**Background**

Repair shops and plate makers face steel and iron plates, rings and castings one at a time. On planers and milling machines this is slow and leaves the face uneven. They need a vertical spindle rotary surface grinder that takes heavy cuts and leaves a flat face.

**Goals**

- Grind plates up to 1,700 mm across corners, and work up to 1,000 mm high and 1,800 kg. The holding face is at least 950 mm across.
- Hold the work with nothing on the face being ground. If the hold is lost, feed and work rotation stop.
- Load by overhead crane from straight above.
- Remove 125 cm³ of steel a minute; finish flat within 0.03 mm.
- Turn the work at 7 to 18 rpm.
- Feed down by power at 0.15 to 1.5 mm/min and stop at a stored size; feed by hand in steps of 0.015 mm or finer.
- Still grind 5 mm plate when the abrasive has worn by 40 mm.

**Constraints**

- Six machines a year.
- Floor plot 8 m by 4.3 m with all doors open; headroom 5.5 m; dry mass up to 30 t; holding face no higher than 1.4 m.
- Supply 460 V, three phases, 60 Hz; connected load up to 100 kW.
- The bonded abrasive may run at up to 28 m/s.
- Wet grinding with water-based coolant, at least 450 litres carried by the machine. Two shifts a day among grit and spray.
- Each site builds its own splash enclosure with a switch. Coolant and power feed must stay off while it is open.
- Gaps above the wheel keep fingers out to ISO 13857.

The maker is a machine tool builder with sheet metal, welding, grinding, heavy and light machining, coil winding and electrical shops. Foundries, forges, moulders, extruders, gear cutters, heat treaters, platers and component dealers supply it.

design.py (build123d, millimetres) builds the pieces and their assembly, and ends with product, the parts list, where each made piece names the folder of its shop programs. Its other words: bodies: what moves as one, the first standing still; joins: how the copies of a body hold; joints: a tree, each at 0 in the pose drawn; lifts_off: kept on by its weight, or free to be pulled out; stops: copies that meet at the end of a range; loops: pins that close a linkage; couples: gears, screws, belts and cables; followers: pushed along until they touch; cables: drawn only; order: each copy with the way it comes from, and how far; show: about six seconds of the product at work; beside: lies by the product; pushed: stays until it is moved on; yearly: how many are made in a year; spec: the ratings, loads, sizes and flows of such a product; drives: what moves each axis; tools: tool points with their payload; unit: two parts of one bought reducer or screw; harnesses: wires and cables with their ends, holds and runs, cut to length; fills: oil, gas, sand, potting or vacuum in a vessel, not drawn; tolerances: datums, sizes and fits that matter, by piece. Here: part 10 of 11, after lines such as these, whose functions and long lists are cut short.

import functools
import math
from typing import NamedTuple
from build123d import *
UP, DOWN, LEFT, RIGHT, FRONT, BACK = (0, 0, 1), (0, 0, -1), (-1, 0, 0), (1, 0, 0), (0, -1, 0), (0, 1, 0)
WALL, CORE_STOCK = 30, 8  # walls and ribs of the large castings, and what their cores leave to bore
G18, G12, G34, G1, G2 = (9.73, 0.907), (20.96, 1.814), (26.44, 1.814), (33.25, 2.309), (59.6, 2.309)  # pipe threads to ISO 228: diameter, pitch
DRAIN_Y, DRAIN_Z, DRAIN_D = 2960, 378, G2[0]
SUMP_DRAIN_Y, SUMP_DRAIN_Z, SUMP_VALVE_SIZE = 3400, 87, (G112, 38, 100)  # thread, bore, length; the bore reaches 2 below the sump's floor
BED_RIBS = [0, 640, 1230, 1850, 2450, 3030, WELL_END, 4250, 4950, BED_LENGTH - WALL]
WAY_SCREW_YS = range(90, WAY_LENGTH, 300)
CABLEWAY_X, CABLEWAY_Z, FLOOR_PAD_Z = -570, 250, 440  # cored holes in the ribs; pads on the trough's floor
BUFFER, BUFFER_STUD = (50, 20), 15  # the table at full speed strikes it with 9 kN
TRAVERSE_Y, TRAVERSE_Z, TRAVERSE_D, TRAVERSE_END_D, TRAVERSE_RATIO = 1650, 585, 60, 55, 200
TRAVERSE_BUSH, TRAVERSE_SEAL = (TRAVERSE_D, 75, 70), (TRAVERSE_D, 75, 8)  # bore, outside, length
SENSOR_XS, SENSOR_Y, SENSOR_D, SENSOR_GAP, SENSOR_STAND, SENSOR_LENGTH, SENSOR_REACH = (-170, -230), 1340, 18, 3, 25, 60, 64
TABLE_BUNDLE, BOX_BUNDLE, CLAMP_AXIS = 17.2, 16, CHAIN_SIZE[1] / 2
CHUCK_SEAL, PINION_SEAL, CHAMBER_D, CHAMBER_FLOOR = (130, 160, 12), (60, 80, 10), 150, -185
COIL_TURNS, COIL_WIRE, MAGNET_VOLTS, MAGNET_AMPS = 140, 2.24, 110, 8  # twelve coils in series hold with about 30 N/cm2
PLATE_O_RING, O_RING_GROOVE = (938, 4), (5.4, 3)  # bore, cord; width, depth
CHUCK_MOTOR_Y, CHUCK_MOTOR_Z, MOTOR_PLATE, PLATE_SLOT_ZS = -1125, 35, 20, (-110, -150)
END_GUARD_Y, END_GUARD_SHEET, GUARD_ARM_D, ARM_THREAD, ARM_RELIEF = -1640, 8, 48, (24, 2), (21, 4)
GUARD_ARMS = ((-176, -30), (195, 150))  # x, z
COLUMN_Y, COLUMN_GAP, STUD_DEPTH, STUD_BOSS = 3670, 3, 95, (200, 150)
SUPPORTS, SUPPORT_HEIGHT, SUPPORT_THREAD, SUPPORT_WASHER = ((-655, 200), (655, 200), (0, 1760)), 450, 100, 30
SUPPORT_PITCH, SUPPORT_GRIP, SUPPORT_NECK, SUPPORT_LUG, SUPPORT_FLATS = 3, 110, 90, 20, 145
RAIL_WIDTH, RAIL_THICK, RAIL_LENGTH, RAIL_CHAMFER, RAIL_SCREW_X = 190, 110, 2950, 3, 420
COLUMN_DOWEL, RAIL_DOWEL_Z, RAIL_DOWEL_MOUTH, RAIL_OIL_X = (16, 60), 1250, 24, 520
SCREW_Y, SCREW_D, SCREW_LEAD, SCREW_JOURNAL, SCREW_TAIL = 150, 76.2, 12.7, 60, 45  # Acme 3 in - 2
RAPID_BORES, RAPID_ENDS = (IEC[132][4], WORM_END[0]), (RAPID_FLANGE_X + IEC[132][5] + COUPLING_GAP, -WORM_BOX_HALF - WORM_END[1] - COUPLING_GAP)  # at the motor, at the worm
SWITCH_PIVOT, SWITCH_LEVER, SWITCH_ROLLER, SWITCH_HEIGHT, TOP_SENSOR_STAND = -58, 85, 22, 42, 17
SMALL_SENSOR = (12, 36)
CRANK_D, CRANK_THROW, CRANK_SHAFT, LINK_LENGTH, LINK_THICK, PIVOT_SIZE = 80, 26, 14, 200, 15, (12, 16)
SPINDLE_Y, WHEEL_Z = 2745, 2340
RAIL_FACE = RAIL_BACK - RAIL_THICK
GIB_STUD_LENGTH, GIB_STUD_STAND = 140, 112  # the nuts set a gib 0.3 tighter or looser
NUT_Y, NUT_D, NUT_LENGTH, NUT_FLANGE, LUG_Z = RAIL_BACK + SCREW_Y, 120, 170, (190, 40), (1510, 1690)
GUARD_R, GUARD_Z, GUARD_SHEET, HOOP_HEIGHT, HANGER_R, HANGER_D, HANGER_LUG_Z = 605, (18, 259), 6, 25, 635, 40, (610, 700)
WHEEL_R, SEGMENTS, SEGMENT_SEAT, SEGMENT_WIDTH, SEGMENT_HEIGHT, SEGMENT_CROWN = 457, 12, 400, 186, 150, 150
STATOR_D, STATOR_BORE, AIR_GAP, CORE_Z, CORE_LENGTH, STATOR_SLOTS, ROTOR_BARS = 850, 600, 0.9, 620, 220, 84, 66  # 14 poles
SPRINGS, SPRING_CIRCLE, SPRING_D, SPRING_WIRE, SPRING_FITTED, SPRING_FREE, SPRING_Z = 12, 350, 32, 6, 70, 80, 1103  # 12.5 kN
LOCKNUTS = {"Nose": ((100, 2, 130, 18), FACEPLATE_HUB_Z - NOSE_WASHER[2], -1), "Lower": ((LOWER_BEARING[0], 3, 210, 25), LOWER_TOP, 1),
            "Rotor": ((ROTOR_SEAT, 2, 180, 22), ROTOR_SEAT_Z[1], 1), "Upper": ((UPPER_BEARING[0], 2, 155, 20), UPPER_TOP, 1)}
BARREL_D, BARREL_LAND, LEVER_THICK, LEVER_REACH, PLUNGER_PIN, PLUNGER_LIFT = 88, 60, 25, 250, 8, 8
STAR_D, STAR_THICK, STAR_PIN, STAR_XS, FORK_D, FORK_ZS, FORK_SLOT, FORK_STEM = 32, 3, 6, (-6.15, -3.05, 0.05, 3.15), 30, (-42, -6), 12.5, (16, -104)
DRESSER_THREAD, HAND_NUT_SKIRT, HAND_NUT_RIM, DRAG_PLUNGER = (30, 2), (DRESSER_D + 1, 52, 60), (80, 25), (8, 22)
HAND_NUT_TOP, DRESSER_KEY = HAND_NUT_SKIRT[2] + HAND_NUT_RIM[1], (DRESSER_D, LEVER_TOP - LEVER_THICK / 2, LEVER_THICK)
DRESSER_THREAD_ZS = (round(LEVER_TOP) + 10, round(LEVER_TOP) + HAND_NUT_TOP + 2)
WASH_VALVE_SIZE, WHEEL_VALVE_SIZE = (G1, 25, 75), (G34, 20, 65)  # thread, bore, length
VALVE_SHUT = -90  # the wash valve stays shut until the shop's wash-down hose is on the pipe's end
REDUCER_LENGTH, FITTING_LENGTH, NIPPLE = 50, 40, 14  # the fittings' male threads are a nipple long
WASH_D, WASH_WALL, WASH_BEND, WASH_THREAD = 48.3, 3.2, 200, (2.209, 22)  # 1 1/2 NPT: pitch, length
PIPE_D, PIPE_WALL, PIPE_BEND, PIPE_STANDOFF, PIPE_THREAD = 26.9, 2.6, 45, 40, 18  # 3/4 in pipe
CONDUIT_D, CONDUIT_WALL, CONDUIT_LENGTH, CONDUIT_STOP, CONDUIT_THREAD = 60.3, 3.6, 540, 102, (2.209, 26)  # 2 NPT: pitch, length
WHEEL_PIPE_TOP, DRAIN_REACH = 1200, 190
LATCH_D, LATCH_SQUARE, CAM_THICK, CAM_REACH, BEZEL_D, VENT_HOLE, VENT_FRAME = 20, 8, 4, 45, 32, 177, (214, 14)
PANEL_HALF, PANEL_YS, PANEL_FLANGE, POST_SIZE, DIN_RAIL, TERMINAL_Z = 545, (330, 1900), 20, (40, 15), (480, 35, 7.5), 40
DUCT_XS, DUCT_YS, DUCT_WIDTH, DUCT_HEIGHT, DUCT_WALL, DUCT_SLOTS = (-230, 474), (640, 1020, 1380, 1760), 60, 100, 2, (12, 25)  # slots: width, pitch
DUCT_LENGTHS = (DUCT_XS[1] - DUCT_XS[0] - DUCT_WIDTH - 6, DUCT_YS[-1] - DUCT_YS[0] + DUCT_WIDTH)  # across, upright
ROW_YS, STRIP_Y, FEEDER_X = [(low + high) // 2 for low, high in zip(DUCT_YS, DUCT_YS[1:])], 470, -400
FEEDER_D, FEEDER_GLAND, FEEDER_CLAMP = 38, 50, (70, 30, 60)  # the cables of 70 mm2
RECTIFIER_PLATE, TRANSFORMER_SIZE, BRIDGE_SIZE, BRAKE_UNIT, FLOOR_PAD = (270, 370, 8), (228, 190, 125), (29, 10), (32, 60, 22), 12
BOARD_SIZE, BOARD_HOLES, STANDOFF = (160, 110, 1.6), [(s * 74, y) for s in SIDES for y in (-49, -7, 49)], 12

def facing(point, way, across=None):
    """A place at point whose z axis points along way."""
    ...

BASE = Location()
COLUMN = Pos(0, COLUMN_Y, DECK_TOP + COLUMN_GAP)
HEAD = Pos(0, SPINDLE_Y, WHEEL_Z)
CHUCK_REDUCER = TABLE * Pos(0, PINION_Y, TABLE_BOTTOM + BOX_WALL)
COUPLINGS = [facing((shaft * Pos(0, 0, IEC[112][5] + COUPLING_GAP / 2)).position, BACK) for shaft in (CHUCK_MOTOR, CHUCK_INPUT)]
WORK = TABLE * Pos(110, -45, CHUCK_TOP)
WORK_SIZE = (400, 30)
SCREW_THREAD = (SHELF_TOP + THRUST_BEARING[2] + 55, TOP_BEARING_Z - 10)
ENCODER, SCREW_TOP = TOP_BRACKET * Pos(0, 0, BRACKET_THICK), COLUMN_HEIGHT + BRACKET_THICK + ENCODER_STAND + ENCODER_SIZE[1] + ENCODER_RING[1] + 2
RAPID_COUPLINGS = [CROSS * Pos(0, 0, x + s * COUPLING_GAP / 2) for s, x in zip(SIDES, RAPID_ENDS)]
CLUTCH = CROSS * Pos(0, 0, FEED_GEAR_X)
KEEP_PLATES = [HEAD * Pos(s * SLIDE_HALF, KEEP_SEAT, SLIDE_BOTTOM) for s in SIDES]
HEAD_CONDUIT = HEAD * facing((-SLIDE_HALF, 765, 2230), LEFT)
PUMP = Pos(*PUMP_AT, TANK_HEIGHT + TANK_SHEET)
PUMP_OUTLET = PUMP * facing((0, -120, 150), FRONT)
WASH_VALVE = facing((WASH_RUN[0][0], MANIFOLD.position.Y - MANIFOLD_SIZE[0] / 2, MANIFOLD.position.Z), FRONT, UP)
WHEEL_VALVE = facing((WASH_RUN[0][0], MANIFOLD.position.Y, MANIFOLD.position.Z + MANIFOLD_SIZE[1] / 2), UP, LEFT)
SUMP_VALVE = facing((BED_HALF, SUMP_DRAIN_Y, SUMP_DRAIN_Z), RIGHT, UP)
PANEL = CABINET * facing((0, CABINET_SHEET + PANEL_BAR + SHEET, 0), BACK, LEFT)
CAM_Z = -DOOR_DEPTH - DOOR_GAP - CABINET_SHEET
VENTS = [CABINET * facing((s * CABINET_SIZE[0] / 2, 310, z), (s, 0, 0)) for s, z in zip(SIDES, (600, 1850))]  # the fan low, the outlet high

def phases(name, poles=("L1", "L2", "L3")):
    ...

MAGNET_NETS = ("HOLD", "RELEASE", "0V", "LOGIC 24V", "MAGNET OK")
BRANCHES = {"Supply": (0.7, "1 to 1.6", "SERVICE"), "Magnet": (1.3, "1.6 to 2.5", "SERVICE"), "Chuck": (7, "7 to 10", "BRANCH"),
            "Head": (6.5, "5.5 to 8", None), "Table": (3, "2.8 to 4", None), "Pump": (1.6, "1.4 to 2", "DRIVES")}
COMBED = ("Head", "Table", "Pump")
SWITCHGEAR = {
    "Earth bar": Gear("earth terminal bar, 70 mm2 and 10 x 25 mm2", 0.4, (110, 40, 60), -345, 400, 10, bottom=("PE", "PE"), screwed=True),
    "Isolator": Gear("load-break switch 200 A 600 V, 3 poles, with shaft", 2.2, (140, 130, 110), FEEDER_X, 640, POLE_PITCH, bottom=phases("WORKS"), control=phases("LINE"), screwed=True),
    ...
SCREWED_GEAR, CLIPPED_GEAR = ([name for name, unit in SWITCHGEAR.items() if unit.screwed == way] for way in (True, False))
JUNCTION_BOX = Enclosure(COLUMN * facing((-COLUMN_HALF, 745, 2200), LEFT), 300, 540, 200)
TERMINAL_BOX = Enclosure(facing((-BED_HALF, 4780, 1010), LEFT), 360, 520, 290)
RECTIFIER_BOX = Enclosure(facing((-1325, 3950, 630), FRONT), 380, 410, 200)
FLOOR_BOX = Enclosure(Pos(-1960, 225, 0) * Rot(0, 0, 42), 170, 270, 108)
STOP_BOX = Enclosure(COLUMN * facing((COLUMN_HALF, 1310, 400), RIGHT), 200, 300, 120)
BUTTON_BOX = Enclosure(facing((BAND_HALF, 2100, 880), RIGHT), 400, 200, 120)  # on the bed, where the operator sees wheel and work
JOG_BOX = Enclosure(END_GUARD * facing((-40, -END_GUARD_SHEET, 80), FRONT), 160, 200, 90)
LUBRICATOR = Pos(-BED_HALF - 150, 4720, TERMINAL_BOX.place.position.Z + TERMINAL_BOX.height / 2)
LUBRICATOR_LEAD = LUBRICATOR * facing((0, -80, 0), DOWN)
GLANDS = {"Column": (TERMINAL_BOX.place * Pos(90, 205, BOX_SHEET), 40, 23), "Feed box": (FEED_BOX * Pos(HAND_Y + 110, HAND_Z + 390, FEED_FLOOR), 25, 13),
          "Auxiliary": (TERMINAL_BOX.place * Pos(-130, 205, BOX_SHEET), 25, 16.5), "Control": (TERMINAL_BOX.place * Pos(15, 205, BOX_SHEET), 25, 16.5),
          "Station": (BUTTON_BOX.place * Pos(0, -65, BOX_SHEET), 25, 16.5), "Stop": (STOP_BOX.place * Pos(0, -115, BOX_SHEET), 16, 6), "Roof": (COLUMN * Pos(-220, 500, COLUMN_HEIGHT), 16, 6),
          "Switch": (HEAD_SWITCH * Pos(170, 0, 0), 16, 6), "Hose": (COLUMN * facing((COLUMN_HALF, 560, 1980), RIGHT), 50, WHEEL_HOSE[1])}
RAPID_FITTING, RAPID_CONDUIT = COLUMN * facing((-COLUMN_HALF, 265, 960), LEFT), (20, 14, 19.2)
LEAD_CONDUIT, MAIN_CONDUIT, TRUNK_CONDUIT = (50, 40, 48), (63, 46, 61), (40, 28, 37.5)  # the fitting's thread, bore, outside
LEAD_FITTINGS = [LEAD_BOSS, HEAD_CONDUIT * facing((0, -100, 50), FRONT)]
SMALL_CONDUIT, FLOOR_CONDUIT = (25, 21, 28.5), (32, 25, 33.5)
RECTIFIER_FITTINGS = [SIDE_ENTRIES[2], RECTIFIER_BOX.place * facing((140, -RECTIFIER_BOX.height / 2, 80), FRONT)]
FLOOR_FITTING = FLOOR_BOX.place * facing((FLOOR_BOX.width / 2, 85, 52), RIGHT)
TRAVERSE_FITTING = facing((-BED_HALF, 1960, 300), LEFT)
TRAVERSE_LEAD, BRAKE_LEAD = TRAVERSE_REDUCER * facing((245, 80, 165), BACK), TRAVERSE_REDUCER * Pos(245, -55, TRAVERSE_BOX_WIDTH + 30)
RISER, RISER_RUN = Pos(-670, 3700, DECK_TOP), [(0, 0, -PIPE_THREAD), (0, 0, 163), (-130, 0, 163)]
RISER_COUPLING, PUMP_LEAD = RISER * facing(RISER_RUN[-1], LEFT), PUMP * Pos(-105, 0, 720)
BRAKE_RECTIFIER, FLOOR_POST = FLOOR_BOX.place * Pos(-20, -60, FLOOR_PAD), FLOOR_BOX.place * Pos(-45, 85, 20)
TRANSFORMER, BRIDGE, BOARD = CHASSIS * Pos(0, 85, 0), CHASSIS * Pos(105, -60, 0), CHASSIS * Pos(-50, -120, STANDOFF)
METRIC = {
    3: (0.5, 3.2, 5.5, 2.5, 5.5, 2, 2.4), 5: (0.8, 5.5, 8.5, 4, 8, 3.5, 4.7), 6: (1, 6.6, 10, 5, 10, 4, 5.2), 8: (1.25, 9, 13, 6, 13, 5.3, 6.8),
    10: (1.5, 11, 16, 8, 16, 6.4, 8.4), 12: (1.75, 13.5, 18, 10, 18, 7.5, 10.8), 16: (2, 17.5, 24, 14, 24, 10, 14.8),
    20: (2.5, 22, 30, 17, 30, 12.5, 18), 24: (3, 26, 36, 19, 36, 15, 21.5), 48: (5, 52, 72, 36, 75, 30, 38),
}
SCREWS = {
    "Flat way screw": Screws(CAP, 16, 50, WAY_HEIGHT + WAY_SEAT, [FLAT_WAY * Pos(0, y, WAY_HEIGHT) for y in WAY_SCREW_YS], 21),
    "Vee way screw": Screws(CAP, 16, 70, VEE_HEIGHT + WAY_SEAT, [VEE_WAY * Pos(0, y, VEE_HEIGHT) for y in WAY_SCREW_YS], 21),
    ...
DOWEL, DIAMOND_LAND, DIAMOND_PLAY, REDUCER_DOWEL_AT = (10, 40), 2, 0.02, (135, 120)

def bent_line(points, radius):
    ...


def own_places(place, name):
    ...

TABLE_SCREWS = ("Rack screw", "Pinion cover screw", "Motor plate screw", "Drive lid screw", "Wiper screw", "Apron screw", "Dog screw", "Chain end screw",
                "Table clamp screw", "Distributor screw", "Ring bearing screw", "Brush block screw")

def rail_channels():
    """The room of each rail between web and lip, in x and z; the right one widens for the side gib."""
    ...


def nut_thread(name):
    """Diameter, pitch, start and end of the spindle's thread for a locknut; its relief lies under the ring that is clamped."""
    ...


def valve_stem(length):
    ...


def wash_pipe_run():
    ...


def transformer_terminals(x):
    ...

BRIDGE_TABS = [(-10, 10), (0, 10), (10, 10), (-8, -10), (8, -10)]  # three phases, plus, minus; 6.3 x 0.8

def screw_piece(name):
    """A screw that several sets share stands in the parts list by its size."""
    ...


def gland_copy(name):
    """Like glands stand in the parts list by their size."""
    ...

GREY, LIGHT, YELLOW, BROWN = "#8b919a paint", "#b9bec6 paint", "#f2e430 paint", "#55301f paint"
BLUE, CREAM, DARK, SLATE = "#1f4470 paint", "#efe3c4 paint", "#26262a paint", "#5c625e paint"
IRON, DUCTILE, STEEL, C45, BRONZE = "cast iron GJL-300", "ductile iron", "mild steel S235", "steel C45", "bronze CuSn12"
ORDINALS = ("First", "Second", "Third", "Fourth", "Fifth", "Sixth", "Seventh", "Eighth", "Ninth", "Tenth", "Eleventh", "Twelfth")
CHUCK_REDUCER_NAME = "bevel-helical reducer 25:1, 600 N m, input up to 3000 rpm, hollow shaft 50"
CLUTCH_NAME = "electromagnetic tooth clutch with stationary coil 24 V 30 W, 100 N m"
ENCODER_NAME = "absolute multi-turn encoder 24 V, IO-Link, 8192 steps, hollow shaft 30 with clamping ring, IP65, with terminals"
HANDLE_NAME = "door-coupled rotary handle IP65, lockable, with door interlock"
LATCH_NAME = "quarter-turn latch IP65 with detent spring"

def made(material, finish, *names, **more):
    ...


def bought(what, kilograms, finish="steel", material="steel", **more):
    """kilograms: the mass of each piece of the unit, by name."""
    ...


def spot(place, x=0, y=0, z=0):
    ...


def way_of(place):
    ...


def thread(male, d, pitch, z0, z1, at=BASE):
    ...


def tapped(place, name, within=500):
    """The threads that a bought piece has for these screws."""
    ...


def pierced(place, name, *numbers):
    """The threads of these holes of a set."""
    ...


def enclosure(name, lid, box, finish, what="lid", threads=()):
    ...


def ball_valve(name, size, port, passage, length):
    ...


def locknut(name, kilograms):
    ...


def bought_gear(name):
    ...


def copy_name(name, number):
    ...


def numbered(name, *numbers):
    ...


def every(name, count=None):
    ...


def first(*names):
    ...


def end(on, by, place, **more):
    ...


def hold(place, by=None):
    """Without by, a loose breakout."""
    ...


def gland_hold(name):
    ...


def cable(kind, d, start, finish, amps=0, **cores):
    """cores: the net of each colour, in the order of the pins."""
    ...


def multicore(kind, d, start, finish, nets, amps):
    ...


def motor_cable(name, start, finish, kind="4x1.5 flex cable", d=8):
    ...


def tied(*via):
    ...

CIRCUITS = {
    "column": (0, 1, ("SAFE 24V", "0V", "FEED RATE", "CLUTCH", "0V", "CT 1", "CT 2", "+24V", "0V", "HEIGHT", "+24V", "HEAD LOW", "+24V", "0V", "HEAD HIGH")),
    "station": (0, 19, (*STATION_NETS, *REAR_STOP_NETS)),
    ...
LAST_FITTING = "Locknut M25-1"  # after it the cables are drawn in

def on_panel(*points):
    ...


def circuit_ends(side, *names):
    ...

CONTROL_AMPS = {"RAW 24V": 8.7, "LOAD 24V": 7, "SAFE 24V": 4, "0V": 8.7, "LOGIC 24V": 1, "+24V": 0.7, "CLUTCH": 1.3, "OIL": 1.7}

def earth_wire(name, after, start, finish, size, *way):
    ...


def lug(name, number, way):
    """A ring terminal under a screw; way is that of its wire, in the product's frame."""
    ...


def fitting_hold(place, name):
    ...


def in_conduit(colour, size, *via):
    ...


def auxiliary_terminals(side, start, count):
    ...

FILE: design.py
def auxiliary_harnesses():
    """From the terminal box through the base to pump and traverse motor; on from that motor to its brake's rectifier; and to the lubricator."""
    cableway = lambda y: [CABLEWAY_X, y, CABLEWAY_Z + 10]
    riser = [spot(RISER * Pos(point)) for point in bent_line(RISER_RUN, PIPE_BEND).positions([k / 10 for k in range(10)])]
    sealed = lambda name, place: end(name, "screw", place, fitted_in_place=True)
    return [
        {"name": "Pump and traverse", "after": "Riser coupling-1",
         "ends": {"table": auxiliary_terminals(-1, 1, 4), "pump": auxiliary_terminals(-1, 6, 4),
                  "table motor": sealed("Traverse gearmotor case-1", TRAVERSE_LEAD), "pump motor": sealed("Coolant pump-1", PUMP_LEAD)},
         "holds": {"box": gland_hold("Auxiliary"), "fork": hold(facing(cableway(4150), FRONT)), "riser": fitting_hold(RISER_COUPLING, "Riser coupling-1"),
                   "wall": fitting_hold(TRAVERSE_FITTING, "Motor conduit fitting-2")},
         "runs": [["box", 255, "table"], ["box", 280, "pump"], tied("box", 950, [-620, 4620, 720], [-590, 4450, 350], cableway(BED_RIBS[7] + WALL), "fork"),
                  ["fork", 1555, [-600, 3800, 500], spot(RISER, z=-150), *riser, "riser"], in_conduit("white", SMALL_CONDUIT, "riser", 700, [-1020, 3560, 1290], "pump motor"),
                  ["fork", 2380, *(cableway(y + WALL / 2) for y in BED_RIBS[6:3:-1]), [-590, 2080, 270], "wall"], in_conduit("grey", RAPID_CONDUIT, "wall", 300, "table motor")],
         "cables": [motor_cable("Table", "table", "table motor"), motor_cable("Pump", "pump", "pump motor")]},
        {"name": "Traverse brake", "after": "Riser coupling-1", "holds": {"wall": fitting_hold(FLOOR_FITTING, "Floor conduit fitting-1")},
         "ends": {"motor": sealed("Traverse gearmotor case-1", BRAKE_LEAD), "rectifier": sealed("Brake rectifier-1", BRAKE_RECTIFIER * facing((0, BRAKE_UNIT[1] / 2, BRAKE_UNIT[2]), (0, 0.8, 0.6))),
                  "earth": lug("Earth screw", 5, way_of(FLOOR_POST * facing((0, 0, 0), FRONT)))},
         "runs": [in_conduit("grey", FLOOR_CONDUIT, "motor", 2135, [-1230, 1640, 330], [-1425, 1250, 50], "wall"), ["wall", 200, "rectifier"], ["rectifier", 115, "earth"]],
         "wires": [["PE", "rectifier.5", "earth.1", "1.5 mm2 flex green-yellow"]],
         "cables": [cable("5x1.5 flex cable", 9, "motor", "rectifier", 0.3, brown="TABLE U", black="TABLE V", grey="BRAKE+", blue="BRAKE-", green_yellow="PE")]},
        {"name": "Lubricator", "after": "Riser coupling-1", "ends": {"terminals": auxiliary_terminals(-1, 11, 2), "pump": end("Lubricator-1", "lead", LUBRICATOR_LEAD)},
         "runs": [["terminals", 285, "pump"]], "cables": [multicore("2x0.75 flex cable", 5.6, "terminals", "pump", CIRCUITS["lubricator"][2], CONTROL_AMPS["OIL"])]}]


def rectifier_harnesses():
    """460 V and the commands come from the cabinet; transformer, bridge and board send the magnet's current back to its terminals."""
    board = lambda ref: {"board": "Chuck board-1", "ref": ref, "out": RIGHT, "fitted_in_place": True}
    winding = lambda x: end("Chuck transformer-1", "ferrule", TRANSFORMER * transformer_terminals(x), row=RIGHT, pitch=10, fitted_in_place=True)
    tab = lambda x, y: BRIDGE * Pos(x, y, BRIDGE_SIZE[1] + 10)
    tabs = lambda places: end("Diode bridge-1", "spade 6.3", tab(0, places[0][1]), row=RIGHT, pins={str(n): spot(tab(*place)) for n, place in enumerate(places, 1)})
    return [
        {"name": "Rectifier", "after": LAST_FITTING,
         "ends": {**circuit_ends(-1, "transformer", "rectifier", "board"), "primary": winding(-40), "output": board("J2"), "commands": board("J3")},
         "holds": {"loom": hold(PANEL * facing((60, 190, 150), LEFT)), "side": fitting_hold(RECTIFIER_FITTINGS[0], "Small conduit fitting-1"),
                   "bottom": fitting_hold(RECTIFIER_FITTINGS[1], "Small conduit fitting-2"), "split": hold(RECTIFIER_FITTINGS[1] * facing((0, 0, -25), DOWN))},
         "runs": [["transformer", 580, "loom"], ["rectifier", 555, "loom"], ["board", 330, "loom"], tied("loom", 775, *on_panel((-300, 150, 300)), "side"),
                  in_conduit("grey", SMALL_CONDUIT, "side", 2115, [-790, 5340, 200], [-930, 4950, 20], [-1130, 4150, 20], "bottom"), ["bottom", 50, "split"],
                  ["split", 280, "primary"], ["split", 150, "output"], ["split", 135, "commands"]],
         "cables": [multicore("4x1.5 flex cable", 8, "transformer", "primary", CIRCUITS["transformer"][2], BRANCHES["Magnet"][0]),
                    multicore("2x1.5 flex cable", 6.9, "rectifier", "output", CIRCUITS["rectifier"][2], MAGNET_AMPS), multicore("5x0.5 screened cable", 6.8, "board", "commands", MAGNET_NETS, 0.02)]},
        {"name": "Bridge input", "after": "Chuck board-1", "ends": {"secondary": winding(55), "bridge": tabs(BRIDGE_TABS[:3])}, "runs": [["secondary", 120, "bridge"]],
         "wires": [[net, f"secondary.{n}", f"bridge.{n}", "1.5 mm2 flex black", 6.5] for n, net in enumerate(phases("SECONDARY"), 1)]},
        {"name": "Bridge output", "after": "Chuck board-1", "ends": {"bridge": tabs(BRIDGE_TABS[3:]), "board": board("J1")}, "runs": [["bridge", 95, "board"]],
         "wires": [[net, f"bridge.{n}", f"board.{n}", f"1.5 mm2 flex {colour}", MAGNET_AMPS] for n, (net, colour) in enumerate((("BRIDGE+", "red"), ("GND", "black")), 1)]}]


def cabinet_wires():
    """The fan's lead, and the doors' bonds; the shell is earthed through its bars and the mounting plate."""
    fan = {"name": "Cabinet fan", "after": LAST_FITTING, "runs": [["terminals", 535, "fan"]], "cables": [cable("2x0.5 flex cable", 5, "terminals", "fan", 0.5, brown="+24V", blue="0V")],
           "ends": {"terminals": circuit_ends(-1, "fan")["fan"], "fan": end("Filter fan-1", "lead", VENTS[0] * facing((0, 81, -50), BACK))}}
    return [fan, *(earth_wire(f"{side} door earth", f"Hinge pin-{2 * n}", lug("Earth screw", n, DOWN), lug("Earth screw", n + 2, DOWN), 6, 440) for n, side in enumerate(("Plain", "Latch"), 1))]


LIP_POINTS = [[(low[0] + high[0]) / 2, RAIL_FACE + RAIL_THICK / 2, (low[1] + high[1]) / 2] for _, low, high, _ in rail_channels()]
FACE_RINGS = first(*(f"{n} face ring" for n in ORDINALS))
VALVES = [(name, place * valve_stem(size[2])) for name, place, size in (("Wash valve", WASH_VALVE, WASH_VALVE_SIZE), ("Wheel valve", WHEEL_VALVE, WHEEL_VALVE_SIZE), ("Sump valve", SUMP_VALVE, SUMP_VALVE_SIZE))]
VALVE_TURNS = {"wash valve": [0, -VALVE_SHUT], "wheel valve": [VALVE_SHUT, 0], "sump valve": [0, -VALVE_SHUT]}  # shut, open
LATCH_JOINTS = ("lower latch", "upper latch")
TOUCH = WORK.position.Z + WORK_SIZE[1] - WHEEL_Z  # the head's travel at which the wheel meets the work

product = {
    "name": "Vertical spindle rotary surface grinder",
    "yearly": 6,
    "pieces": {
        **made(IRON, GREY, "Base", threads=pierced(BASE, "stud", 1, 2, 3)),
        **made(IRON, GREY, "Left keep plate", threads=pierced(KEEP_PLATES[0], "gib stud", 1)),
        **made(IRON, GREY, "Right keep plate", threads=pierced(KEEP_PLATES[1], "gib stud", 2)),
        **made(IRON, GREY, "Head", threads=pierced(HEAD, "gib stud", 3)),
        **made(IRON, GREY, "Table", "Top bracket", "Feed box", "Feed box lid", "End shield"),
        **made(IRON, "cast iron", "Taper gib", "Rotor spider", "Lower bearing cap", "Preload sleeve"),
        **made(IRON, LIGHT, "Handwheel"),
        **made(DUCTILE, DARK, "Faceplate", "Segment holder"),
        **made(C45, "#5a443c steel", "Flat way", "Vee way"),
        **made(C45, "steel", "Column rail", "Stop block", "Traverse shaft", "Traverse pinion", "Rack", "Chuck pinion", "Ring gear", "Chuck spindle", "Line shaft",
               "Rapid shaft", "Feed shaft", "Hand shaft", "Clutch gear", "Hand gear", "Feed ratchet", "Feed pawl"),
        **made(C45, "blackened steel", "Segment clamp", "Segment spacer", "Worm sleeve", "Feed crank", "Feed rocker", "Feed link", "Pawl shield"),
        **made(C45, GREY, "Hexagon washer", "Dresser bracket"),
        **made(C45, "blackened steel", "Hanger rod", threads=[thread(True, 24, METRIC[24][0], GUARD_Z[1] - 28, GUARD_Z[1])]),
        **made(C45, "blackened steel", "Nose washer"),
        **made(C45, "blackened steel", "Dresser hand nut", threads=[thread(False, *DRESSER_THREAD, HAND_NUT_SKIRT[2], HAND_NUT_TOP)]),
        **made(BRONZE, "bronze", "Dresser shaft", threads=[thread(True, *DRESSER_THREAD, *DRESSER_THREAD_ZS)]),
        **made(STEEL, GREY, "Air baffle"),
        **made(C45, "blackened steel", "Cutter fork", threads=[thread(True, FORK_STEM[0], METRIC[FORK_STEM[0]][0], FORK_STEM[1], FORK_ZS[0] - 4)]),
        **made(C45, "steel", "Support bushing", threads=[thread(True, SUPPORT_THREAD, SUPPORT_PITCH, -COLUMN_GAP, SUPPORT_GRIP)]),
        **made(IRON, GREY, "Column", threads=pierced(COLUMN, "support", 1, 2, 3)),
        **made(C45, "steel", "Feed screw", threads=[thread(True, SCREW_D, SCREW_LEAD, *SCREW_THREAD)]),
        **made(BRONZE, "bronze", "Feed nut", threads=[thread(False, SCREW_D, SCREW_LEAD, -NUT_FLANGE[1], NUT_LENGTH)]),
        **made(C45, "steel", "Spindle", threads=[thread(True, *nut_thread(name)) for name in LOCKNUTS]),
        **made(BRONZE, "bronze", "Traverse bush", "Ring bearing", "Chuck bush", "Screw bush", "Feed bush", "Link bush"),
        **made(STEEL, "#6b4535 steel", "Chuck body"),
        **made(STEEL, "#b39a92 steel", "Slide pad"),
        **made(STEEL, "steel", "Chuck plate"),
        **made(STEEL, GREY, "Arm block", "End guard", "Upper bearing cap", "Dresser lever", "Upper slide cover", "Lower slide cover",
               "Pump plate", "Long wall conduit", "Short wall conduit", "Rectifier arm", "Chuck skirt", "Drive lid"),
        **made(STEEL, GREY, "Head conduit", threads=[thread(True, CONDUIT_D, CONDUIT_THREAD[0], z, z + CONDUIT_THREAD[1]) for z in (0, CONDUIT_LENGTH - CONDUIT_THREAD[1])]),
        **made(STEEL, GREY, "Motor plate", threads=[thread(False, *ARM_THREAD, -MOTOR_PLATE, 0, Pos(x, z, 0)) for x, z in GUARD_ARMS]),
        **made(STEEL, LIGHT, "Guard arm", threads=[thread(True, *ARM_THREAD, 1 - MOTOR_PLATE, -ARM_RELIEF[1])]),
        **made(STEEL, LIGHT, "Left apron", "Right apron"),
        **made(STEEL, LIGHT, "Wash pipe", threads=[thread(True, WASH_D, WASH_THREAD[0], 0, WASH_THREAD[1], facing(wash_pipe_run()[-1], FRONT))]),  # 1 1/2 NPT
        **made(STEEL, GREY, "Wheel coolant pipe", threads=[thread(True, PIPE_D, G34[1], WHEEL_PIPE_TOP, WHEEL_PIPE_TOP - PIPE_THREAD)]),  # 3/4 NPT
        **made(STEEL, GREY, "Coolant manifold", "Pinion guard", "Sensor bracket", "Cable tray", "Pinion cover", "Pinion cover wall", "Head dog"),
        **made(STEEL, "zinc steel", "Table dog"),
        **made(STEEL, DARK, "Flat wiper plate", "Vee wiper plate", "Rail wiper plate"),
        **made("stainless steel 304", "stainless steel", "Tank screen", "Brush spring"),
        **made("rubber NBR", "black rubber", "Pinion cover gasket"),
        **made("phenolic laminate", "#7a4a26 plastic", "Slip ring carrier", "Brush block"),
        **made(BRONZE, "bronze", "Inner slip ring", "Outer slip ring", "Earth contact"),
        **made("brass C360", "brass", "Brush holder"),
        **made("cast epoxy", "#3a2a1c plastic", "Chuck potting"),
        **made(STEEL, DARK, "Lattice guard", "Dresser arm", "Wheel cover"),
        **made(STEEL, YELLOW, "Wheel guard band", "Wheel guard hoop", "Wheel guard deck", "Wheel guard collar"),
        **made(STEEL, BROWN, "Tank floor", "Tank wall", "Tank back", "Tank lid", "Tank baffle", "Screen guide", "Return pipe"),
        **made("steel DC01", SLATE, "Cabinet plinth", "Cabinet end", "Cabinet roof", "Cabinet shell", "Cabinet door", "Latch door", "Door strip"),
        **made(STEEL, SLATE, "Weld post", "Panel bar"),
        **made(STEEL, "zinc steel", "Latch cam"),
        **made(STEEL, GREY, "Nozzle pipe"),
        **made(STEEL, LIGHT, "Pump riser", threads=[thread(True, PIPE_D, G34[1], 0, PIPE_THREAD, facing(RISER_RUN[k], way)) for k, way in ((0, UP), (-1, RIGHT))]),  # 3/4 NPT
        **made("galvanised steel DX51D", "zinc steel", "Mounting plate"),
        **made("copper ETP", "tin", "Link bar"),
        **made("aluminium 6061-T6", "aluminium", "Rectifier plate"),
        **made("FR4", "green plastic", "Chuck board"),
        **made("rubber PU", "black rubber", "Flat wiper", "Vee wiper", "Rail wiper"),
        **made("copper winding", "copper", "Stator winding", "Chuck winding"),
        **made("brass C260", "brass", *(f"{n} face ring" for n in ORDINALS)),
        **made("electrical steel M400-50A", "steel", "Stator core", "Rotor core"),
        **made("copper ETP", "copper", "Rotor bar", "Rotor end ring"),
        **made("aluminium A356", "aluminium", "Rotor fan"),
        **made("aluminium 6061-T6", "aluminium", "Feed dial"),
        **made("spring steel", "blackened steel", "Preload spring"),

        **bought("steel blank 400 x 30", {"Workpiece": 29.5}, "#e0c4a4 steel", prop=True),
        **bought("levelling wedge 200 x 110, 50 kN", {"Levelling wedge": 8}, GREY, "cast iron"),
        **bought(f"helical-bevel gearbox {TRAVERSE_RATIO}:1 with brake motor 1.1 kW 460 V 870 rpm, brake 20 N m", {"Traverse gearmotor case": 80.5, "Traverse gearmotor output": 3.5}, LIGHT, "cast iron"),
        **bought(CHUCK_REDUCER_NAME, {"Chuck reducer case": 48}, GREY, "cast iron", threads=tapped(CHUCK_REDUCER, "Chuck reducer screw")),
        **bought(CHUCK_REDUCER_NAME, {"Chuck reducer output": 17, "Chuck reducer layshaft": 1.8, "Chuck reducer input": 0.9}),
        **bought("induction motor IEC 112M B5, 4 kW 460 V 1750 rpm", {"Chuck motor case": 36.5, "Chuck motor shaft": 1.5}, LIGHT, "aluminium"),
        **bought("worm reducer size 130, 20:1, hollow shaft 45, double input", {"Feed reducer case": 38, "Feed reducer output": 10, "Feed reducer input": 3.5}, GREY, "cast iron"),
        **bought("induction motor IEC 132M B5, 3 kW 460 V 870 rpm", {"Rapid motor case": 65, "Rapid motor shaft": 3}, BLUE, "cast iron"),
        **bought(CLUTCH_NAME, {"Feed clutch coil": 1.4}),
        **bought(CLUTCH_NAME, {"Feed clutch rotor": 3.5}, threads=[thread(False, 8, METRIC[8][0], 0, -16, *own_places(CLUTCH, "Clutch rotor set screw"))]),
        **bought(CLUTCH_NAME, {"Feed clutch armature": 3.4}, threads=tapped(CLUTCH, "Clutch gear screw")),
        **bought("DC motor 24 V 60 W with worm gearbox, 3 N m, 8 to 160 rpm, speed input and park switch", {"Feed motor case": 2.3, "Feed motor shaft": 0.15}, "black paint", "aluminium"),
        **bought("shoulder screw ISO 7379 {} x {}, M10".format(*PIVOT_SIZE), {"Shoulder screw": 0.04}, "blackened steel", threads=[thread(True, 10, METRIC[10][0], 0, -16)]),
        **bought("thrust ball bearing 51312", {"Thrust bearing housing ring": 0.7, "Thrust bearing shaft ring": 0.7}),
        **bought("sealed ball bearing 6310-2RS", {"Top bearing inner ring": 0.35, "Top bearing outer ring": 0.75}),
        **bought("circlip DIN 471, 50 x 2", {"Top bearing circlip": 0.011}, "blackened steel", "spring steel"),
                **bought(ENCODER_NAME, {"Feed encoder case": 0.4}, "aluminium", "aluminium"),
                **bought(ENCODER_NAME, {"Feed encoder hub": 0.13}, "aluminium", "aluminium", threads=tapped(ENCODER, "Encoder ring screw")),
        **bought("angular contact ball bearing 7332 B", {"Lower bearing inner ring": 10, "Lower bearing outer ring": 20}),
        **bought("angular contact ball bearing 7324 B", {"Upper bearing inner ring": 4.5, "Upper bearing outer ring": 9.5}),
        **locknut("Lower", 2.3), **locknut("Rotor", 1.5), **locknut("Upper", 1), **locknut("Nose", 0.7),
        **bought("parallel key DIN 6885 A 18 x 11 x 90", {"Traverse pinion key": 0.13}),
        **bought("parallel key DIN 6885 A 16 x 10 x 125", {"Gearmotor key": 0.15}),
        **bought("parallel key DIN 6885 A 14 x 9 x 90", {"Chuck pinion key": 0.09}),
        **bought("parallel key DIN 6885 A 14 x 9 x 140", {"Feed screw key": 0.14}),
        **bought("parallel key DIN 6885 A 10 x 8 x 50", {"Hand gear key": 0.03}),
        **bought("parallel key DIN 6885 A 10 x 8 x 28", {"Motor coupling key": 0.016}),
        **bought("parallel key DIN 6885 A 8 x 7 x 36", {"Feed key": 0.015}),
        **bought("parallel key DIN 6885 A 36 x 20 x 200", {"Rotor key": 1.1}),
        **bought("parallel key DIN 6885 A 36 x 20 x 80", {"Nose key": 0.41}),
        **bought("grinding segment 186 x 57 x 150, aluminium oxide, grit 24, with paper pads", {"Wheel segment": 2.8}, "#3d3a38 stone", "ceramic"),
        **bought("hardened star cutter for wheel dressers, size 0", {"Dresser cutter": 0.01}, "blackened steel"),
        **bought("indexing plunger M16 x 1.5 with spring, pin 8", {"Plunger body": 0.04}, "blackened steel", threads=[thread(True, 16, 1.5, 0, 1 - LEVER_THICK)]),
        **bought("indexing plunger M16 x 1.5 with spring, pin 8", {"Plunger pin": 0.03}, "black plastic"),
        **bought("machine handle DIN 39, 32, M10", {"Machine handle": 0.35}, threads=[thread(True, 10, 1.5, 0, -15)]),
        **bought("panel ammeter 150 A with flange 120 x 120", {"Ammeter": 0.25}, "black plastic", "ABS"),
        **bought("oil metering manifold, 5 outlets", {"Oil manifold": 0.7}, GREY),
        **bought("roller lever limit switch 24 V, trips at 25 degrees", {"Head limit switch": 0.3, "Head switch lever": 0.08}, DARK, "zinc"),
        **bought("inductive proximity sensor M12, 4 mm, 24 V PNP normally closed, with lead", {"Head top sensor": 0.03}, "chrome", "brass", threads=[thread(True, SMALL_SENSOR[0], 1, 0, TOP_SENSOR_STAND - SMALL_SENSOR[1] + 8)]),
        **bought("fitting M20 x 1.5 for flexible conduit 14 x 19", {"Motor conduit fitting": 0.08}, "zinc steel", threads=[thread(True, RAPID_CONDUIT[0], 1.5, 0, -NIPPLE)]),
        **{gland_copy(name)[:-2]: {"bought": f"cable gland M{d} x 1.5 IP68 with insert {clear}", "finish": "chrome", "material": "brass", "grams": round(d * d / 9), "threads": [thread(True, d, 1.5, 0, -d / 4 - 4)]}
           for name, (_, d, clear) in GLANDS.items()},
        **bought("conduit body LB 2 in", {"Conduit body": 3.5}, GREY, "cast iron",
                 threads=[thread(False, CONDUIT_D, CONDUIT_THREAD[0], CONDUIT_STOP, 125, facing((0, 0, 50), BACK)), thread(False, LEAD_CONDUIT[0], 1.5, 0, -NIPPLE, HEAD_CONDUIT.inverse() * LEAD_FITTINGS[1])]),
        **bought("fitting M50 x 1.5 for flexible conduit 40 x 48", {"Lead conduit fitting": 0.3}, "zinc steel", threads=[thread(True, LEAD_CONDUIT[0], 1.5, 0, -NIPPLE)]),
        **bought("fitting M40 x 1.5 for flexible conduit 28 x 37", {"Trunk conduit fitting": 0.2}, "zinc steel", threads=[thread(True, TRUNK_CONDUIT[0], 1.5, 0, -NIPPLE)]),
        **bought("fitting M63 x 1.5 for flexible conduit 46 x 61", {"Main conduit fitting": 0.45}, "zinc steel", threads=[thread(True, MAIN_CONDUIT[0], 1.5, 0, -NIPPLE)]),
        **bought("coupling 2 NPT female for flexible conduit 46 x 61", {"Conduit coupling": 0.45}, "zinc steel", threads=[thread(False, CONDUIT_D, CONDUIT_THREAD[0], 0, -NIPPLE)]),
        **bought("locknut M63 x 1.5", {"Conduit locknut": 0.05}, "zinc steel", threads=[thread(False, MAIN_CONDUIT[0], 1.5, 0, -6)]),
        **bought("3 feed-through terminals and 1 earth terminal 70 mm2, 1000 V 192 A, partition, 2 signal terminals 0.14 to 4 mm2, on a rail 35 x 7.5", {"Power terminals": 0.7}, "#9a9c98 plastic", "PA6 V0"),
        **bought("immersion coolant pump 0.75 kW 460 V, 100 l/min at 1 bar", {"Coolant pump": 32}, "#565c66 paint", "cast iron", threads=[thread(False, *G1, 0, -20, PUMP.inverse() * PUMP_OUTLET)]),
        **bought("gate valve G2 with spout", {"Drain valve": 4.5}, "brass", "brass", threads=[thread(True, DRAIN_D, 2.309, 2, -25)]),
        **ball_valve("Wash valve", "G1", *WASH_VALVE_SIZE),
        **ball_valve("Sump valve", "G1 1/2", *SUMP_VALVE_SIZE),
        **ball_valve("Wheel valve", "G3/4", *WHEEL_VALVE_SIZE),
        **bought("reducing socket 1 1/2 NPT to G1 male", {"Reducing socket": 0.45}, GREY,
                 threads=[thread(True, *G1, 0, -NIPPLE), thread(False, WASH_D, WASH_THREAD[0], REDUCER_LENGTH, REDUCER_LENGTH - 24)]),
        **bought("hose tail G1 x 32", {"Pump tail": 0.2}, "brass", "brass", threads=[thread(True, *G1, 0, -NIPPLE)]),
        **bought("elbow hose tail G1 x 32", {"Inlet elbow": 0.5}, "brass", "brass", threads=[thread(True, *G1, 0, -NIPPLE)]),
        **bought("hose tail G3/4 x 25 with screw-on ferrule", {"Wheel valve tail": 0.14}, "brass", "brass", threads=[thread(True, *G34, 0, -NIPPLE)]),
        **bought("hose tail 3/4 NPT female x 25 with screw-on ferrule", {"Wheel pipe tail": 0.15}, "brass", "brass", threads=[thread(False, PIPE_D, G34[1], 0, -NIPPLE)]),
        **bought("coolant hose 32 x 42, NBR, 10 bar", {"Pump hose": 1}, "black rubber", "rubber NBR"),
        **bought("worm drive hose clip 32 to 50, stainless", {"Hose clip": 0.03}, "stainless steel", "stainless steel 304"),
        **bought("worm drive hose clip 90 to 110, stainless", {"Return hose clip": 0.05}, "stainless steel", "stainless steel 304"),
        **bought("hump hose 88 x 98, 100 long, NBR", {"Return hose": 0.25}, "black rubber", "rubber NBR"),
        **bought("brass cap 26 for the counterbores of guideways", {"Way cap": 0.018}, "#5a443c steel", "brass"),
        **{name: {"bought": "shaft seal DIN 3760 A {} x {} x {} NBR".format(*size), "finish": "black rubber", "material": "rubber NBR", "grams": grams}
           for name, size, grams in (("Traverse seal", TRAVERSE_SEAL, 20), ("Pinion seal", PINION_SEAL, 30), ("Chuck seal", CHUCK_SEAL, 110))},
        **bought("grease nipple DIN 71412 A M10 x 1", {"Grease nipple": 0.008}, "zinc steel", threads=[thread(True, 10, 1, 0, -6)]),
        **bought("pipe plug DIN 906 R1/8", {"Gallery plug": 0.004}, "zinc steel", threads=[thread(True, *G18, 0, -8)]),
        **bought("magnetic drain plug DIN 908 G1/2 with seal", {"Oil drain plug": 0.055}, "zinc steel", threads=[thread(True, *G12, 0, -14)]),
        **bought("filler plug G1/2 with breather and dipstick", {"Dipstick": 0.06}, "aluminium", "aluminium", threads=[thread(True, *G12, 0, -10)]),
        **bought("push-in fitting G1/8 for hose 6", {"Oil fitting": 0.018}, "brass", "brass", threads=[thread(True, *G18, 0, -7)]),
        **bought("oil metering distributor, 2 outlets of 0.4 cm3, with push-in fittings 6", {"Oil distributor": 0.2}, "aluminium", "aluminium"),
        **bought("inductive proximity sensor M18, 5 mm, 24 V PNP normally closed, IP68, with lead", {"Table limit sensor": 0.09}, "chrome", "brass",
                 threads=[thread(True, SENSOR_D, 1, 0, SENSOR_STAND - SENSOR_LENGTH + 8)]),
        **bought("thin nut M18 x 1", {"Sensor nut": 0.008}, "chrome", "brass", threads=[thread(False, SENSOR_D, 1, 0, -4)]),
        **bought("energy chain 40 x 28 inside, radius 125, 25 links with end brackets", {"Energy chain": 0.8}, "black plastic", "PA6-GF30"),
        **bought(f"cable clamp DIN 3015, {TABLE_BUNDLE}", {"Cable clamp": 0.05}, "black plastic", "PA6"),
        **bought(f"cable clamp DIN 3015, {BOX_BUNDLE}", {"Box cable clamp": 0.05}, "black plastic", "PA6"),
        **bought("cable clamp DIN 3015, 6", {"Feed cable clamp": 0.05}, "black plastic", "PA6"),
        **bought("cable gland M32 x 1.5 IP68 with insert for several cables", {"Main gland": 0.12}, "chrome", "brass", threads=[thread(True, 32, 1.5, 0, -12)]),
        **bought("cable gland M16 x 1.5 IP68", {"Hub gland": 0.04}, "chrome", "brass", threads=[thread(True, 16, 1.5, 0, -8)]),
        **bought("plug-in three-phase comb busbar 63 A 690 V for 3 breakers, insulated", {"Comb busbar": 0.08}, "#9a9c98 plastic", "PA6 V0"),
        **bought("36 feed-through terminals 4 mm2, 800 V 32 A, with plug-in bridges, on a rail 35 x 7.5", {"Terminal strip": 0.45}, "#9a9c98 plastic", "PA6 V0"),
        **bought("copper-graphite brush 10 x 22 with pigtail, 10 A", {"Carbon brush": 0.007}, "#3a302c stone", "graphite"),
        **bought("jaw coupling size 28, bores 28 keyed, 160 N m", {"Jaw coupling": 1.7}, "blackened steel", threads=tapped(COUPLINGS[0], "Line shaft set screw", 60)),
        **{name: piece for side, bore, place in zip(("Motor", "Worm"), RAPID_BORES, RAPID_COUPLINGS) for name, piece in
           bought(f"jaw coupling size 28, bores {bore} keyed, 160 N m", {f"{side} coupling": 1.5}, "blackened steel", threads=tapped(place, "Rapid coupling set screw", 60)).items()},
        **bought("parallel key DIN 6885 A 8 x 7 x 28", {"Line shaft key": 0.012}),
        **bought("stand-off pipe clip 48", {"Pipe stay": 0.9}, GREY),
        **bought("saddle clip 27", {"Pipe saddle": 0.1}, GREY),
        **bought("automatic lubricator 6 l, 24 V 40 W", {"Lubricator": 7}, GREY, "aluminium", threads=tapped(LUBRICATOR, "Lubricator screw")),
        **bought("weld-on hinge 80 with stop at 180 degrees", {"Hinge frame leaf": 0.4, "Hinge door leaf": 0.1}, SLATE, STEEL),
        **{name: piece for unit in SWITCHGEAR for name, piece in bought_gear(unit).items()},
        **bought(SWITCHGEAR["Isolator"].what, {"Isolator shaft": 0.5}, "zinc steel"),
        **bought(HANDLE_NAME, {"Handle bezel": 0.08}, "yellow plastic", "PA6-GF30 V0", threads=[thread(True, BEZEL_D, 1.5, 0, -14)]),
        **bought(HANDLE_NAME, {"Isolator handle": 0.1}, "red plastic", "PA6-GF30 V0"),
        **bought("current transformer 150 A to 1 A, 720 V, window 22 x 5", {"Current transformer": 0.25}, "black plastic", "PC V0"),
        **bought("filter fan 24 V 12 W, 160 m3/h, IP54, with finger guard", {"Filter fan": 1.2}, SLATE, "ABS V0", threads=tapped(VENTS[0], "Vent screw")),
        **bought("outlet filter for cut-out 177, IP54", {"Outlet filter": 0.35}, SLATE, "ABS V0", threads=tapped(VENTS[0], "Vent screw")),
        **bought(f"slotted mounting rail EN 60715 35 x 7.5, {DIN_RAIL[0]} long", {"Mounting rail": 0.15}, "zinc steel"),
        **{name: piece for way, length in zip(("Cross", "Upright"), DUCT_LENGTHS) for kind, weight in (("duct", 0.5), ("duct lid", 0.12))
           for name, piece in bought(f"slotted wiring {kind} {DUCT_WIDTH} x {DUCT_HEIGHT}, {length} long", {f"{way} {kind}": weight * length / 1000}, "#8c8f8e plastic", "PVC").items()},
        **bought(LATCH_NAME, {"Latch housing": 0.04}, "chrome", "zinc", threads=[thread(True, LATCH_D, 1.5, 0, -18)]),
        **bought(LATCH_NAME, {"Latch spindle": 0.03}, "chrome", "zinc", threads=[thread(False, 5, METRIC[5][0], CAM_Z - CAM_THICK, CAM_Z + 10)]),
        **bought("self-adhesive EPDM sponge strip 15 x 30", {"Door seal": 0.18, "Latch door seal": 0.3}, "black rubber", "foam"),
        **bought("self-adhesive closed-cell NBR sponge strip 25 x 6", {"Cover end seal": 0.003}, "black rubber", "foam"),
        **bought("polyurethane buffer 50 x 20 with stud M10", {"Table buffer": 0.08}, "black rubber", "rubber PU", threads=[thread(True, 10, METRIC[10][0], 0, -BUFFER_STUD)]),
        **bought("isolating transformer 1.1 kVA, 3 x 460 V to 3 x 83 V", {"Chuck transformer": 15}, "#54402e plastic"),
        **bought("three-phase diode bridge 35 A 800 V with tabs 6.3", {"Diode bridge": 0.02}, "aluminium", "aluminium"),
        **bought(f"hexagon standoff M3 x {STANDOFF}, male and female", {"Board standoff": 0.003}, "brass", "brass",
                 threads=[thread(True, 3, METRIC[3][0], -STANDOFF, -STANDOFF - 6), thread(False, 3, METRIC[3][0], 0, -7)]),
        **bought("brake rectifier 460 V to 205 V, 1 A", {"Brake rectifier": 0.06}, "black plastic", "PA6 V0"),
        **bought("12 feed-through terminals 4 mm2, 800 V 32 A, on a rail 35 x 7.5", {"Auxiliary terminals": 0.16}, "#9a9c98 plastic", "PA6 V0"),
        **bought(f"cable gland M{FEEDER_GLAND} x 1.5 IP68 with insert {FEEDER_D}", {"Feeder gland": 0.28}, "black plastic", "PA6", threads=[thread(True, FEEDER_GLAND, 1.5, 0, -16)]),
        **bought(f"cable clamp DIN 3015, {FEEDER_D}", {"Feeder clamp": 0.1}, "black plastic", "PA6"),
        **bought("fitting M25 x 1.5 for flexible conduit 21 x 28", {"Small conduit fitting": 0.1}, "zinc steel", threads=[thread(True, SMALL_CONDUIT[0], 1.5, 0, -NIPPLE)]),
        **bought("fitting M32 x 1.5 for flexible conduit 25 x 33", {"Floor conduit fitting": 0.15}, "zinc steel", threads=[thread(True, FLOOR_CONDUIT[0], 1.5, 0, -NIPPLE)]),
        **bought("coupling 3/4 NPT female for flexible conduit 21 x 28", {"Riser coupling": 0.12}, "zinc steel", threads=[thread(False, PIPE_D, G34[1], 0, -NIPPLE)]),
        **{f"Locknut M{d}": {"bought": f"locknut M{d} x 1.5", "finish": "chrome", "material": "brass", "grams": d // 2, "threads": [thread(False, d, 1.5, 0, -5)]} for d in (20, 25, 32, 40, 50)},
        **enclosure("Junction box", "Junction box lid", JUNCTION_BOX, "#666c6e paint"),
        **enclosure("Terminal box", "Terminal box lid", TERMINAL_BOX, GREY),

        **enclosure("Rectifier box", "Rectifier box lid", RECTIFIER_BOX, CREAM),
        **enclosure("Floor box", "Floor box lid", FLOOR_BOX, LIGHT, threads=tapped(FLOOR_BOX.place, "Brake rectifier screw") + tapped(FLOOR_BOX.place, "Earth screw")),
        **enclosure("Button station box", "Button station lid", BUTTON_BOX, GREY, "lid with emergency stop, 13 push buttons and 2 speed knobs 24 V"),
        **enclosure("Stop station box", "Stop station lid", STOP_BOX, GREY, "lid with emergency stop 24 V"),
        **enclosure("Jog station box", "Jog station lid", JOG_BOX, GREY, "lid with emergency stop and 1 push button 24 V"),
        "Column stud": {"bought": "ROD M48x600"},
        "Brush block washer": {"bought": "ISO7089 M6"},
        "Column dowel": {"bought": "ISO2338 {}x{}".format(*COLUMN_DOWEL)},
        "Dowel": {"bought": "ISO2338 {}x{}".format(*DOWEL)},
        **bought("diamond locating pin {} m6, {} long, hardened".format(*DOWEL), {"Diamond pin": 0.022}, "steel"),
        "Chuck O-ring": {"bought": "ORING {}x{}".format(*PLATE_O_RING), "material": "rubber NBR"},
        "Chuck eye plug": {"bought": "ISO4026 M24x30"},
        "Column nut": {"bought": "ISO4032 M48"},
        "Gib stud": {"bought": f"ROD M12x{GIB_STUD_LENGTH}"},
        "Gib nut": {"bought": "ISO4032 M12"},
        "Hanger nut": {"bought": "ISO4032 M24", "finish": YELLOW},
        "Fork nut": {"bought": "ISO4032 M16"},
        "Sleeve pin": {"bought": "ISO2338 12x60"},
        "Dresser stop pin": {"bought": "ISO2338 10x30"},
        "Dresser cross pin": {"bought": "ISO2338 8x50"},
        **bought("parallel key DIN 6885 A 12 x 8 x 25", {"Dresser key": 0.017}),
        **bought("spring plunger M8 x 22 with acetal pin, 40 N", {"Drag spring plunger": 0.006}, "blackened steel",
                 threads=[thread(True, DRAG_PLUNGER[0], METRIC[DRAG_PLUNGER[0]][0], 2, DRAG_PLUNGER[1] + 2)]),
        "Hinge pin": {"bought": "ISO2338 8x80"},
        "Cutter pin": {"bought": "ISO2338 6x28"},
        **bought("large washer ISO 7093, 5", {"Cam washer": 0.002}, "zinc steel"),
        **{screw_piece(name): {"bought": f"{s.kind} M{s.d}x{s.length}"} for name, s in SCREWS.items()},
    },
    "bodies": {
        "frame": first("Base"),
        "table": [*first("Table", "Rack", "Left apron", "Right apron", "Ring bearing", "Chuck bush", "Chuck reducer case", "Pinion cover", "Motor plate", "Chuck motor case",
                         "Drive lid", "End guard", "Jog station box", "Jog station lid", "Energy chain", "Cable clamp", "Box cable clamp", "Oil distributor", "Oil drain plug",
                         "Hub gland", "Brush block", "Chuck seal", "Pinion seal", "Pinion cover wall", "Pinion cover gasket", "Dipstick"),
                  *(copy for name in ("Flat wiper", "Vee wiper", "Flat wiper plate", "Vee wiper plate", "Guard arm", "Arm block", "Table dog", "Oil fitting", "Gallery plug",
                                      "Brush block washer", "Cover end seal") for copy in every(name, 2)),
                  *(copy for name in ("Brush holder", "Brush spring", "Carbon brush") for copy in every(name, 3)),
                  *(copy for name in (*TABLE_SCREWS, "Chuck reducer screw", "Chuck motor screw", "Arm block set screw", "End guard screw") for copy in every(name)),
                  *every("Dowel", 3), "Diamond pin-1",
                  *numbered("Box screw", 17, 18, 19, 20), *numbered("Box lid screw", 17, 18, 19, 20)],
        "traverse pinion": first("Traverse shaft", "Traverse pinion", "Traverse pinion key", "Gearmotor key", "Traverse gearmotor output", "Traverse set screw"),
        "chuck": [*first("Chuck body", "Chuck skirt", "Chuck plate", "Chuck spindle", "Ring gear", "Workpiece", "Chuck O-ring", "Chuck eye plug",
                         "Slip ring carrier", "Inner slip ring", "Outer slip ring", "Earth contact", "Chuck winding", "Chuck potting"), *FACE_RINGS,
                  *(copy for name in ("Chuck plate screw", "Chuck rim screw", "Ring gear screw", "Chuck spindle screw", "Skirt screw", "Carrier screw", "Slip ring screw",
                                      "Earth contact screw", "Chuck earth screw") for copy in every(name))],
        "chuck pinion": first("Chuck pinion", "Chuck pinion key", "Chuck reducer output"),
        "chuck layshaft": first("Chuck reducer layshaft"),
        "chuck motor": [*first("Chuck motor shaft", "Line shaft", "Chuck reducer input"), *every("Jaw coupling", 2), *every("Line shaft key", 2), *every("Line shaft set screw")],
        **{name.lower(): first(f"{name} lever") for name, _ in VALVES},
        "head": [*first("Head", "Left keep plate", "Right keep plate", "Feed nut", "Lower bearing outer ring", "Lower bearing cap", "Stator core", "Stator winding", "Air baffle", "End shield",
                        "Sleeve pin", "Preload sleeve", "Upper bearing outer ring", "Upper bearing cap", "Wheel guard band", "Wheel guard hoop", "Wheel guard deck",
                        "Wheel guard collar", "Wheel cover", "Frame earth screw",
                        "Dresser stop pin", "Upper slide cover", "Conduit body", "Head conduit", "Wheel coolant pipe", "Nozzle pipe", "Wheel pipe tail", "Conduit coupling", "Head dog"),
                 *numbered("Dowel", 8, 9), *every("Lead conduit fitting", 2), *every("Rail wiper", 2), *every("Rail wiper plate", 2), *numbered("Grease nipple", 3, 4, 5, 6), *every("Dresser bracket", 2),
                 *every("Taper gib", 3), *every("Gib stud", 3), *every("Gib nut", 9), *every("Slide pad", 2), *every("Preload spring", SPRINGS), *every("Hanger rod", 4), *every("Hanger nut", 4),
                 *(copy for name in ("Keep screw", "Slide plug screw", "Feed nut screw", "Pad screw", "Air baffle screw", "Shield screw", "Lower cap screw", "Upper cap screw", "Hanger screw", "Dresser screw",
                                     "Cover screw", "Conduit body screw", "Head dog screw", "Rail wiper screw", "Wheel cover screw") for copy in every(name)),
                 *numbered("Pipe saddle", 3, 4), *numbered("Saddle screw", 5, 6, 7, 8)],
        "spindle": [*first("Spindle", "Lower bearing inner ring", "Lower locknut", "Rotor core", "Rotor spider", "Rotor locknut", "Rotor fan",
                           "Upper bearing inner ring", "Upper locknut", "Nose key", "Faceplate", "Nose washer", "Nose locknut", "Segment holder"),
                    *every("Rotor bar", ROTOR_BARS), *every("Rotor end ring", 2), *every("Rotor key", 2), *(f"{name} lock washer-1" for name in LOCKNUTS),
                    *every("Wheel segment", SEGMENTS), *every("Segment clamp", SEGMENTS), *every("Fan screw"), *every("Holder screw"), *every("Clamp screw")],
        "feed screw": first("Feed screw", "Feed screw key", "Feed reducer output", "Thrust bearing shaft ring", "Top bearing inner ring", "Top bearing circlip", "Feed encoder hub", "Encoder ring screw"),
        "cross shaft": [*first("Feed reducer input", "Rapid shaft", "Rapid motor shaft", "Motor coupling", "Worm coupling", "Motor coupling key", "Feed shaft", "Feed clutch rotor"),
                        "Line shaft key-3", *every("Feed key", 2), *every("Rapid coupling set screw"), *first("Worm sleeve", "Cross shaft set screw", "Clutch rotor set screw")],
        "clutch gear": [*first("Clutch gear", "Feed clutch armature"), *numbered("Feed bush", 4, 5), *every("Clutch gear screw")],
        "handwheel": [*first("Handwheel", "Machine handle", "Hand shaft", "Hand gear", "Feed ratchet", "Feed dial", "Dial set screw", "Handwheel set screw", "Hand gear set screw"),
                      *every("Hand gear key", 2), "Feed key-3"],
        "feed crank": [*first("Feed crank", "Feed motor shaft", "Crank set screw"), "Shoulder screw-3"],
        "feed link": ["Feed link-1", *every("Link bush", 2)],
        "feed rocker": ["Feed rocker-1", "Feed bush-6", *every("Shoulder screw", 2)],
        "feed pawl": first("Feed pawl"),
        "switch lever": first("Head switch lever"),
        "dresser": [*first("Dresser lever", "Dresser key", "Plunger body"), "Machine handle-2"],
        "dresser feed": [*first("Dresser shaft", "Dresser arm", "Dresser cross pin", "Cutter fork", "Cutter pin"), *every("Fork nut", 2)],
        "dresser nut": first("Dresser hand nut", "Drag spring plunger"),
        "dresser lock": ["Plunger pin-1"],
        **{f"dresser cutter {n}": [star] for n, star in enumerate(every("Dresser cutter", len(STAR_XS)), 1)},
        "lower cover": ["Lower slide cover-1", *every("Cover guide screw")],
        "left door": [*first("Cabinet door", "Door strip", "Door seal"), "Weld post-3", "Earth screw-3", *numbered("Hinge door leaf", 1, 2)],
        "right door": [*first("Latch door", "Latch door seal", "Handle bezel"), "Weld post-4", "Earth screw-4", "Locknut M32-2", *every("Latch housing", 2), *every("Locknut M20", 2),
                       *numbered("Hinge door leaf", 3, 4)],
        **{name: [copy_name(piece, n) for piece in ("Latch spindle", "Latch cam", "Cam washer", "Cam screw")] for n, name in enumerate(LATCH_JOINTS, 1)},
        "isolator handle": ["Isolator handle-1"],
        "isolator": ["Isolator shaft-1"],
    },
    "joins": [
        *([*first(a, b), "press"] for a, b in (
            ("Chuck bush", "Table"), ("Chuck seal", "Table"), ("Pinion seal", "Table"),
            ("Screw bush", "Column"), ("Feed screw", "Thrust bearing shaft ring"),
            ("Feed screw", "Top bearing inner ring"), ("Feed shaft", "Feed clutch rotor"), ("Feed shaft", "Worm sleeve"),
            ("Hand shaft", "Hand gear"), ("Hand shaft", "Feed ratchet"), ("Feed bush", "Feed box"), ("Spindle", "Lower bearing inner ring"), ("Spindle", "Upper bearing inner ring"), ("Spindle", "Rotor spider"),
            ("Rotor spider", "Rotor core"), ("Stator core", "Head"), ("Sleeve pin", "End shield"), ("Dresser stop pin", "Dresser bracket"), ("Cutter pin", "Cutter fork"),
            ("Dresser cross pin", "Dresser shaft"), ("Dresser cross pin", "Dresser arm"))),
        *([piece, "Base-1", "press"] for piece in every("Traverse bush", 2) + every("Traverse seal", 2)),
        *([f"Way cap-{n + 1}", ("Flat way-1", "Vee way-1")[n // len(WAY_SCREW_YS)], "glue"] for n in range(2 * len(WAY_SCREW_YS))),  # epoxy
        *([dowel, "Table-1", "press"] for dowel in (*every("Dowel", 3), "Diamond pin-1")),
        *([dowel, "Column-1", "press"] for dowel in every("Column dowel", 6)),
        ["Feed bush-6", "Feed rocker-1", "press"], ["Top bearing circlip-1", "Feed screw-1", "snap"], ["Feed encoder hub-1", "Feed screw-1", "clamp"],
        *([f"Dowel-{n}", "Column-1" if n < 6 else "Feed box-1", "press"] for n in range(4, 8)),
        *([dowel, "Head-1", "press"] for dowel in numbered("Dowel", 8, 9)),
        *([holder, "Brush block-1", "press"] for holder in every("Brush holder", 3)),
        *([bush, "Feed box lid-1", "press"] for bush in numbered("Feed bush", 2, 3)),
        *([bush, "Feed clutch armature-1", "glue"] for bush in numbered("Feed bush", 4, 5)),  # retaining compound
        *([bush, "Feed link-1", "press"] for bush in every("Link bush", 2)),
        *([ring, "Chuck body-1", "glue"] for ring in FACE_RINGS),  # epoxy
        *([f"{name}-1", f"Mounting rail-{ROW_YS.index(SWITCHGEAR[name].y) + 1}", "snap"] for name in CLIPPED_GEAR),
        *(["Comb busbar-1", f"{name} breaker-1", "press"] for name in COMBED),
        *([duct.replace("-", " lid-"), duct, "snap"] for duct in every("Cross duct", len(DUCT_YS)) + every("Upright duct", len(DUCT_XS))),
        *([pin, leaf, "press"] for pin, leaf in zip(every("Hinge pin", 4), every("Hinge frame leaf", 4))),
        ["Door seal-1", "Cabinet door-1", "glue"], ["Latch door seal-1", "Latch door-1", "glue"],
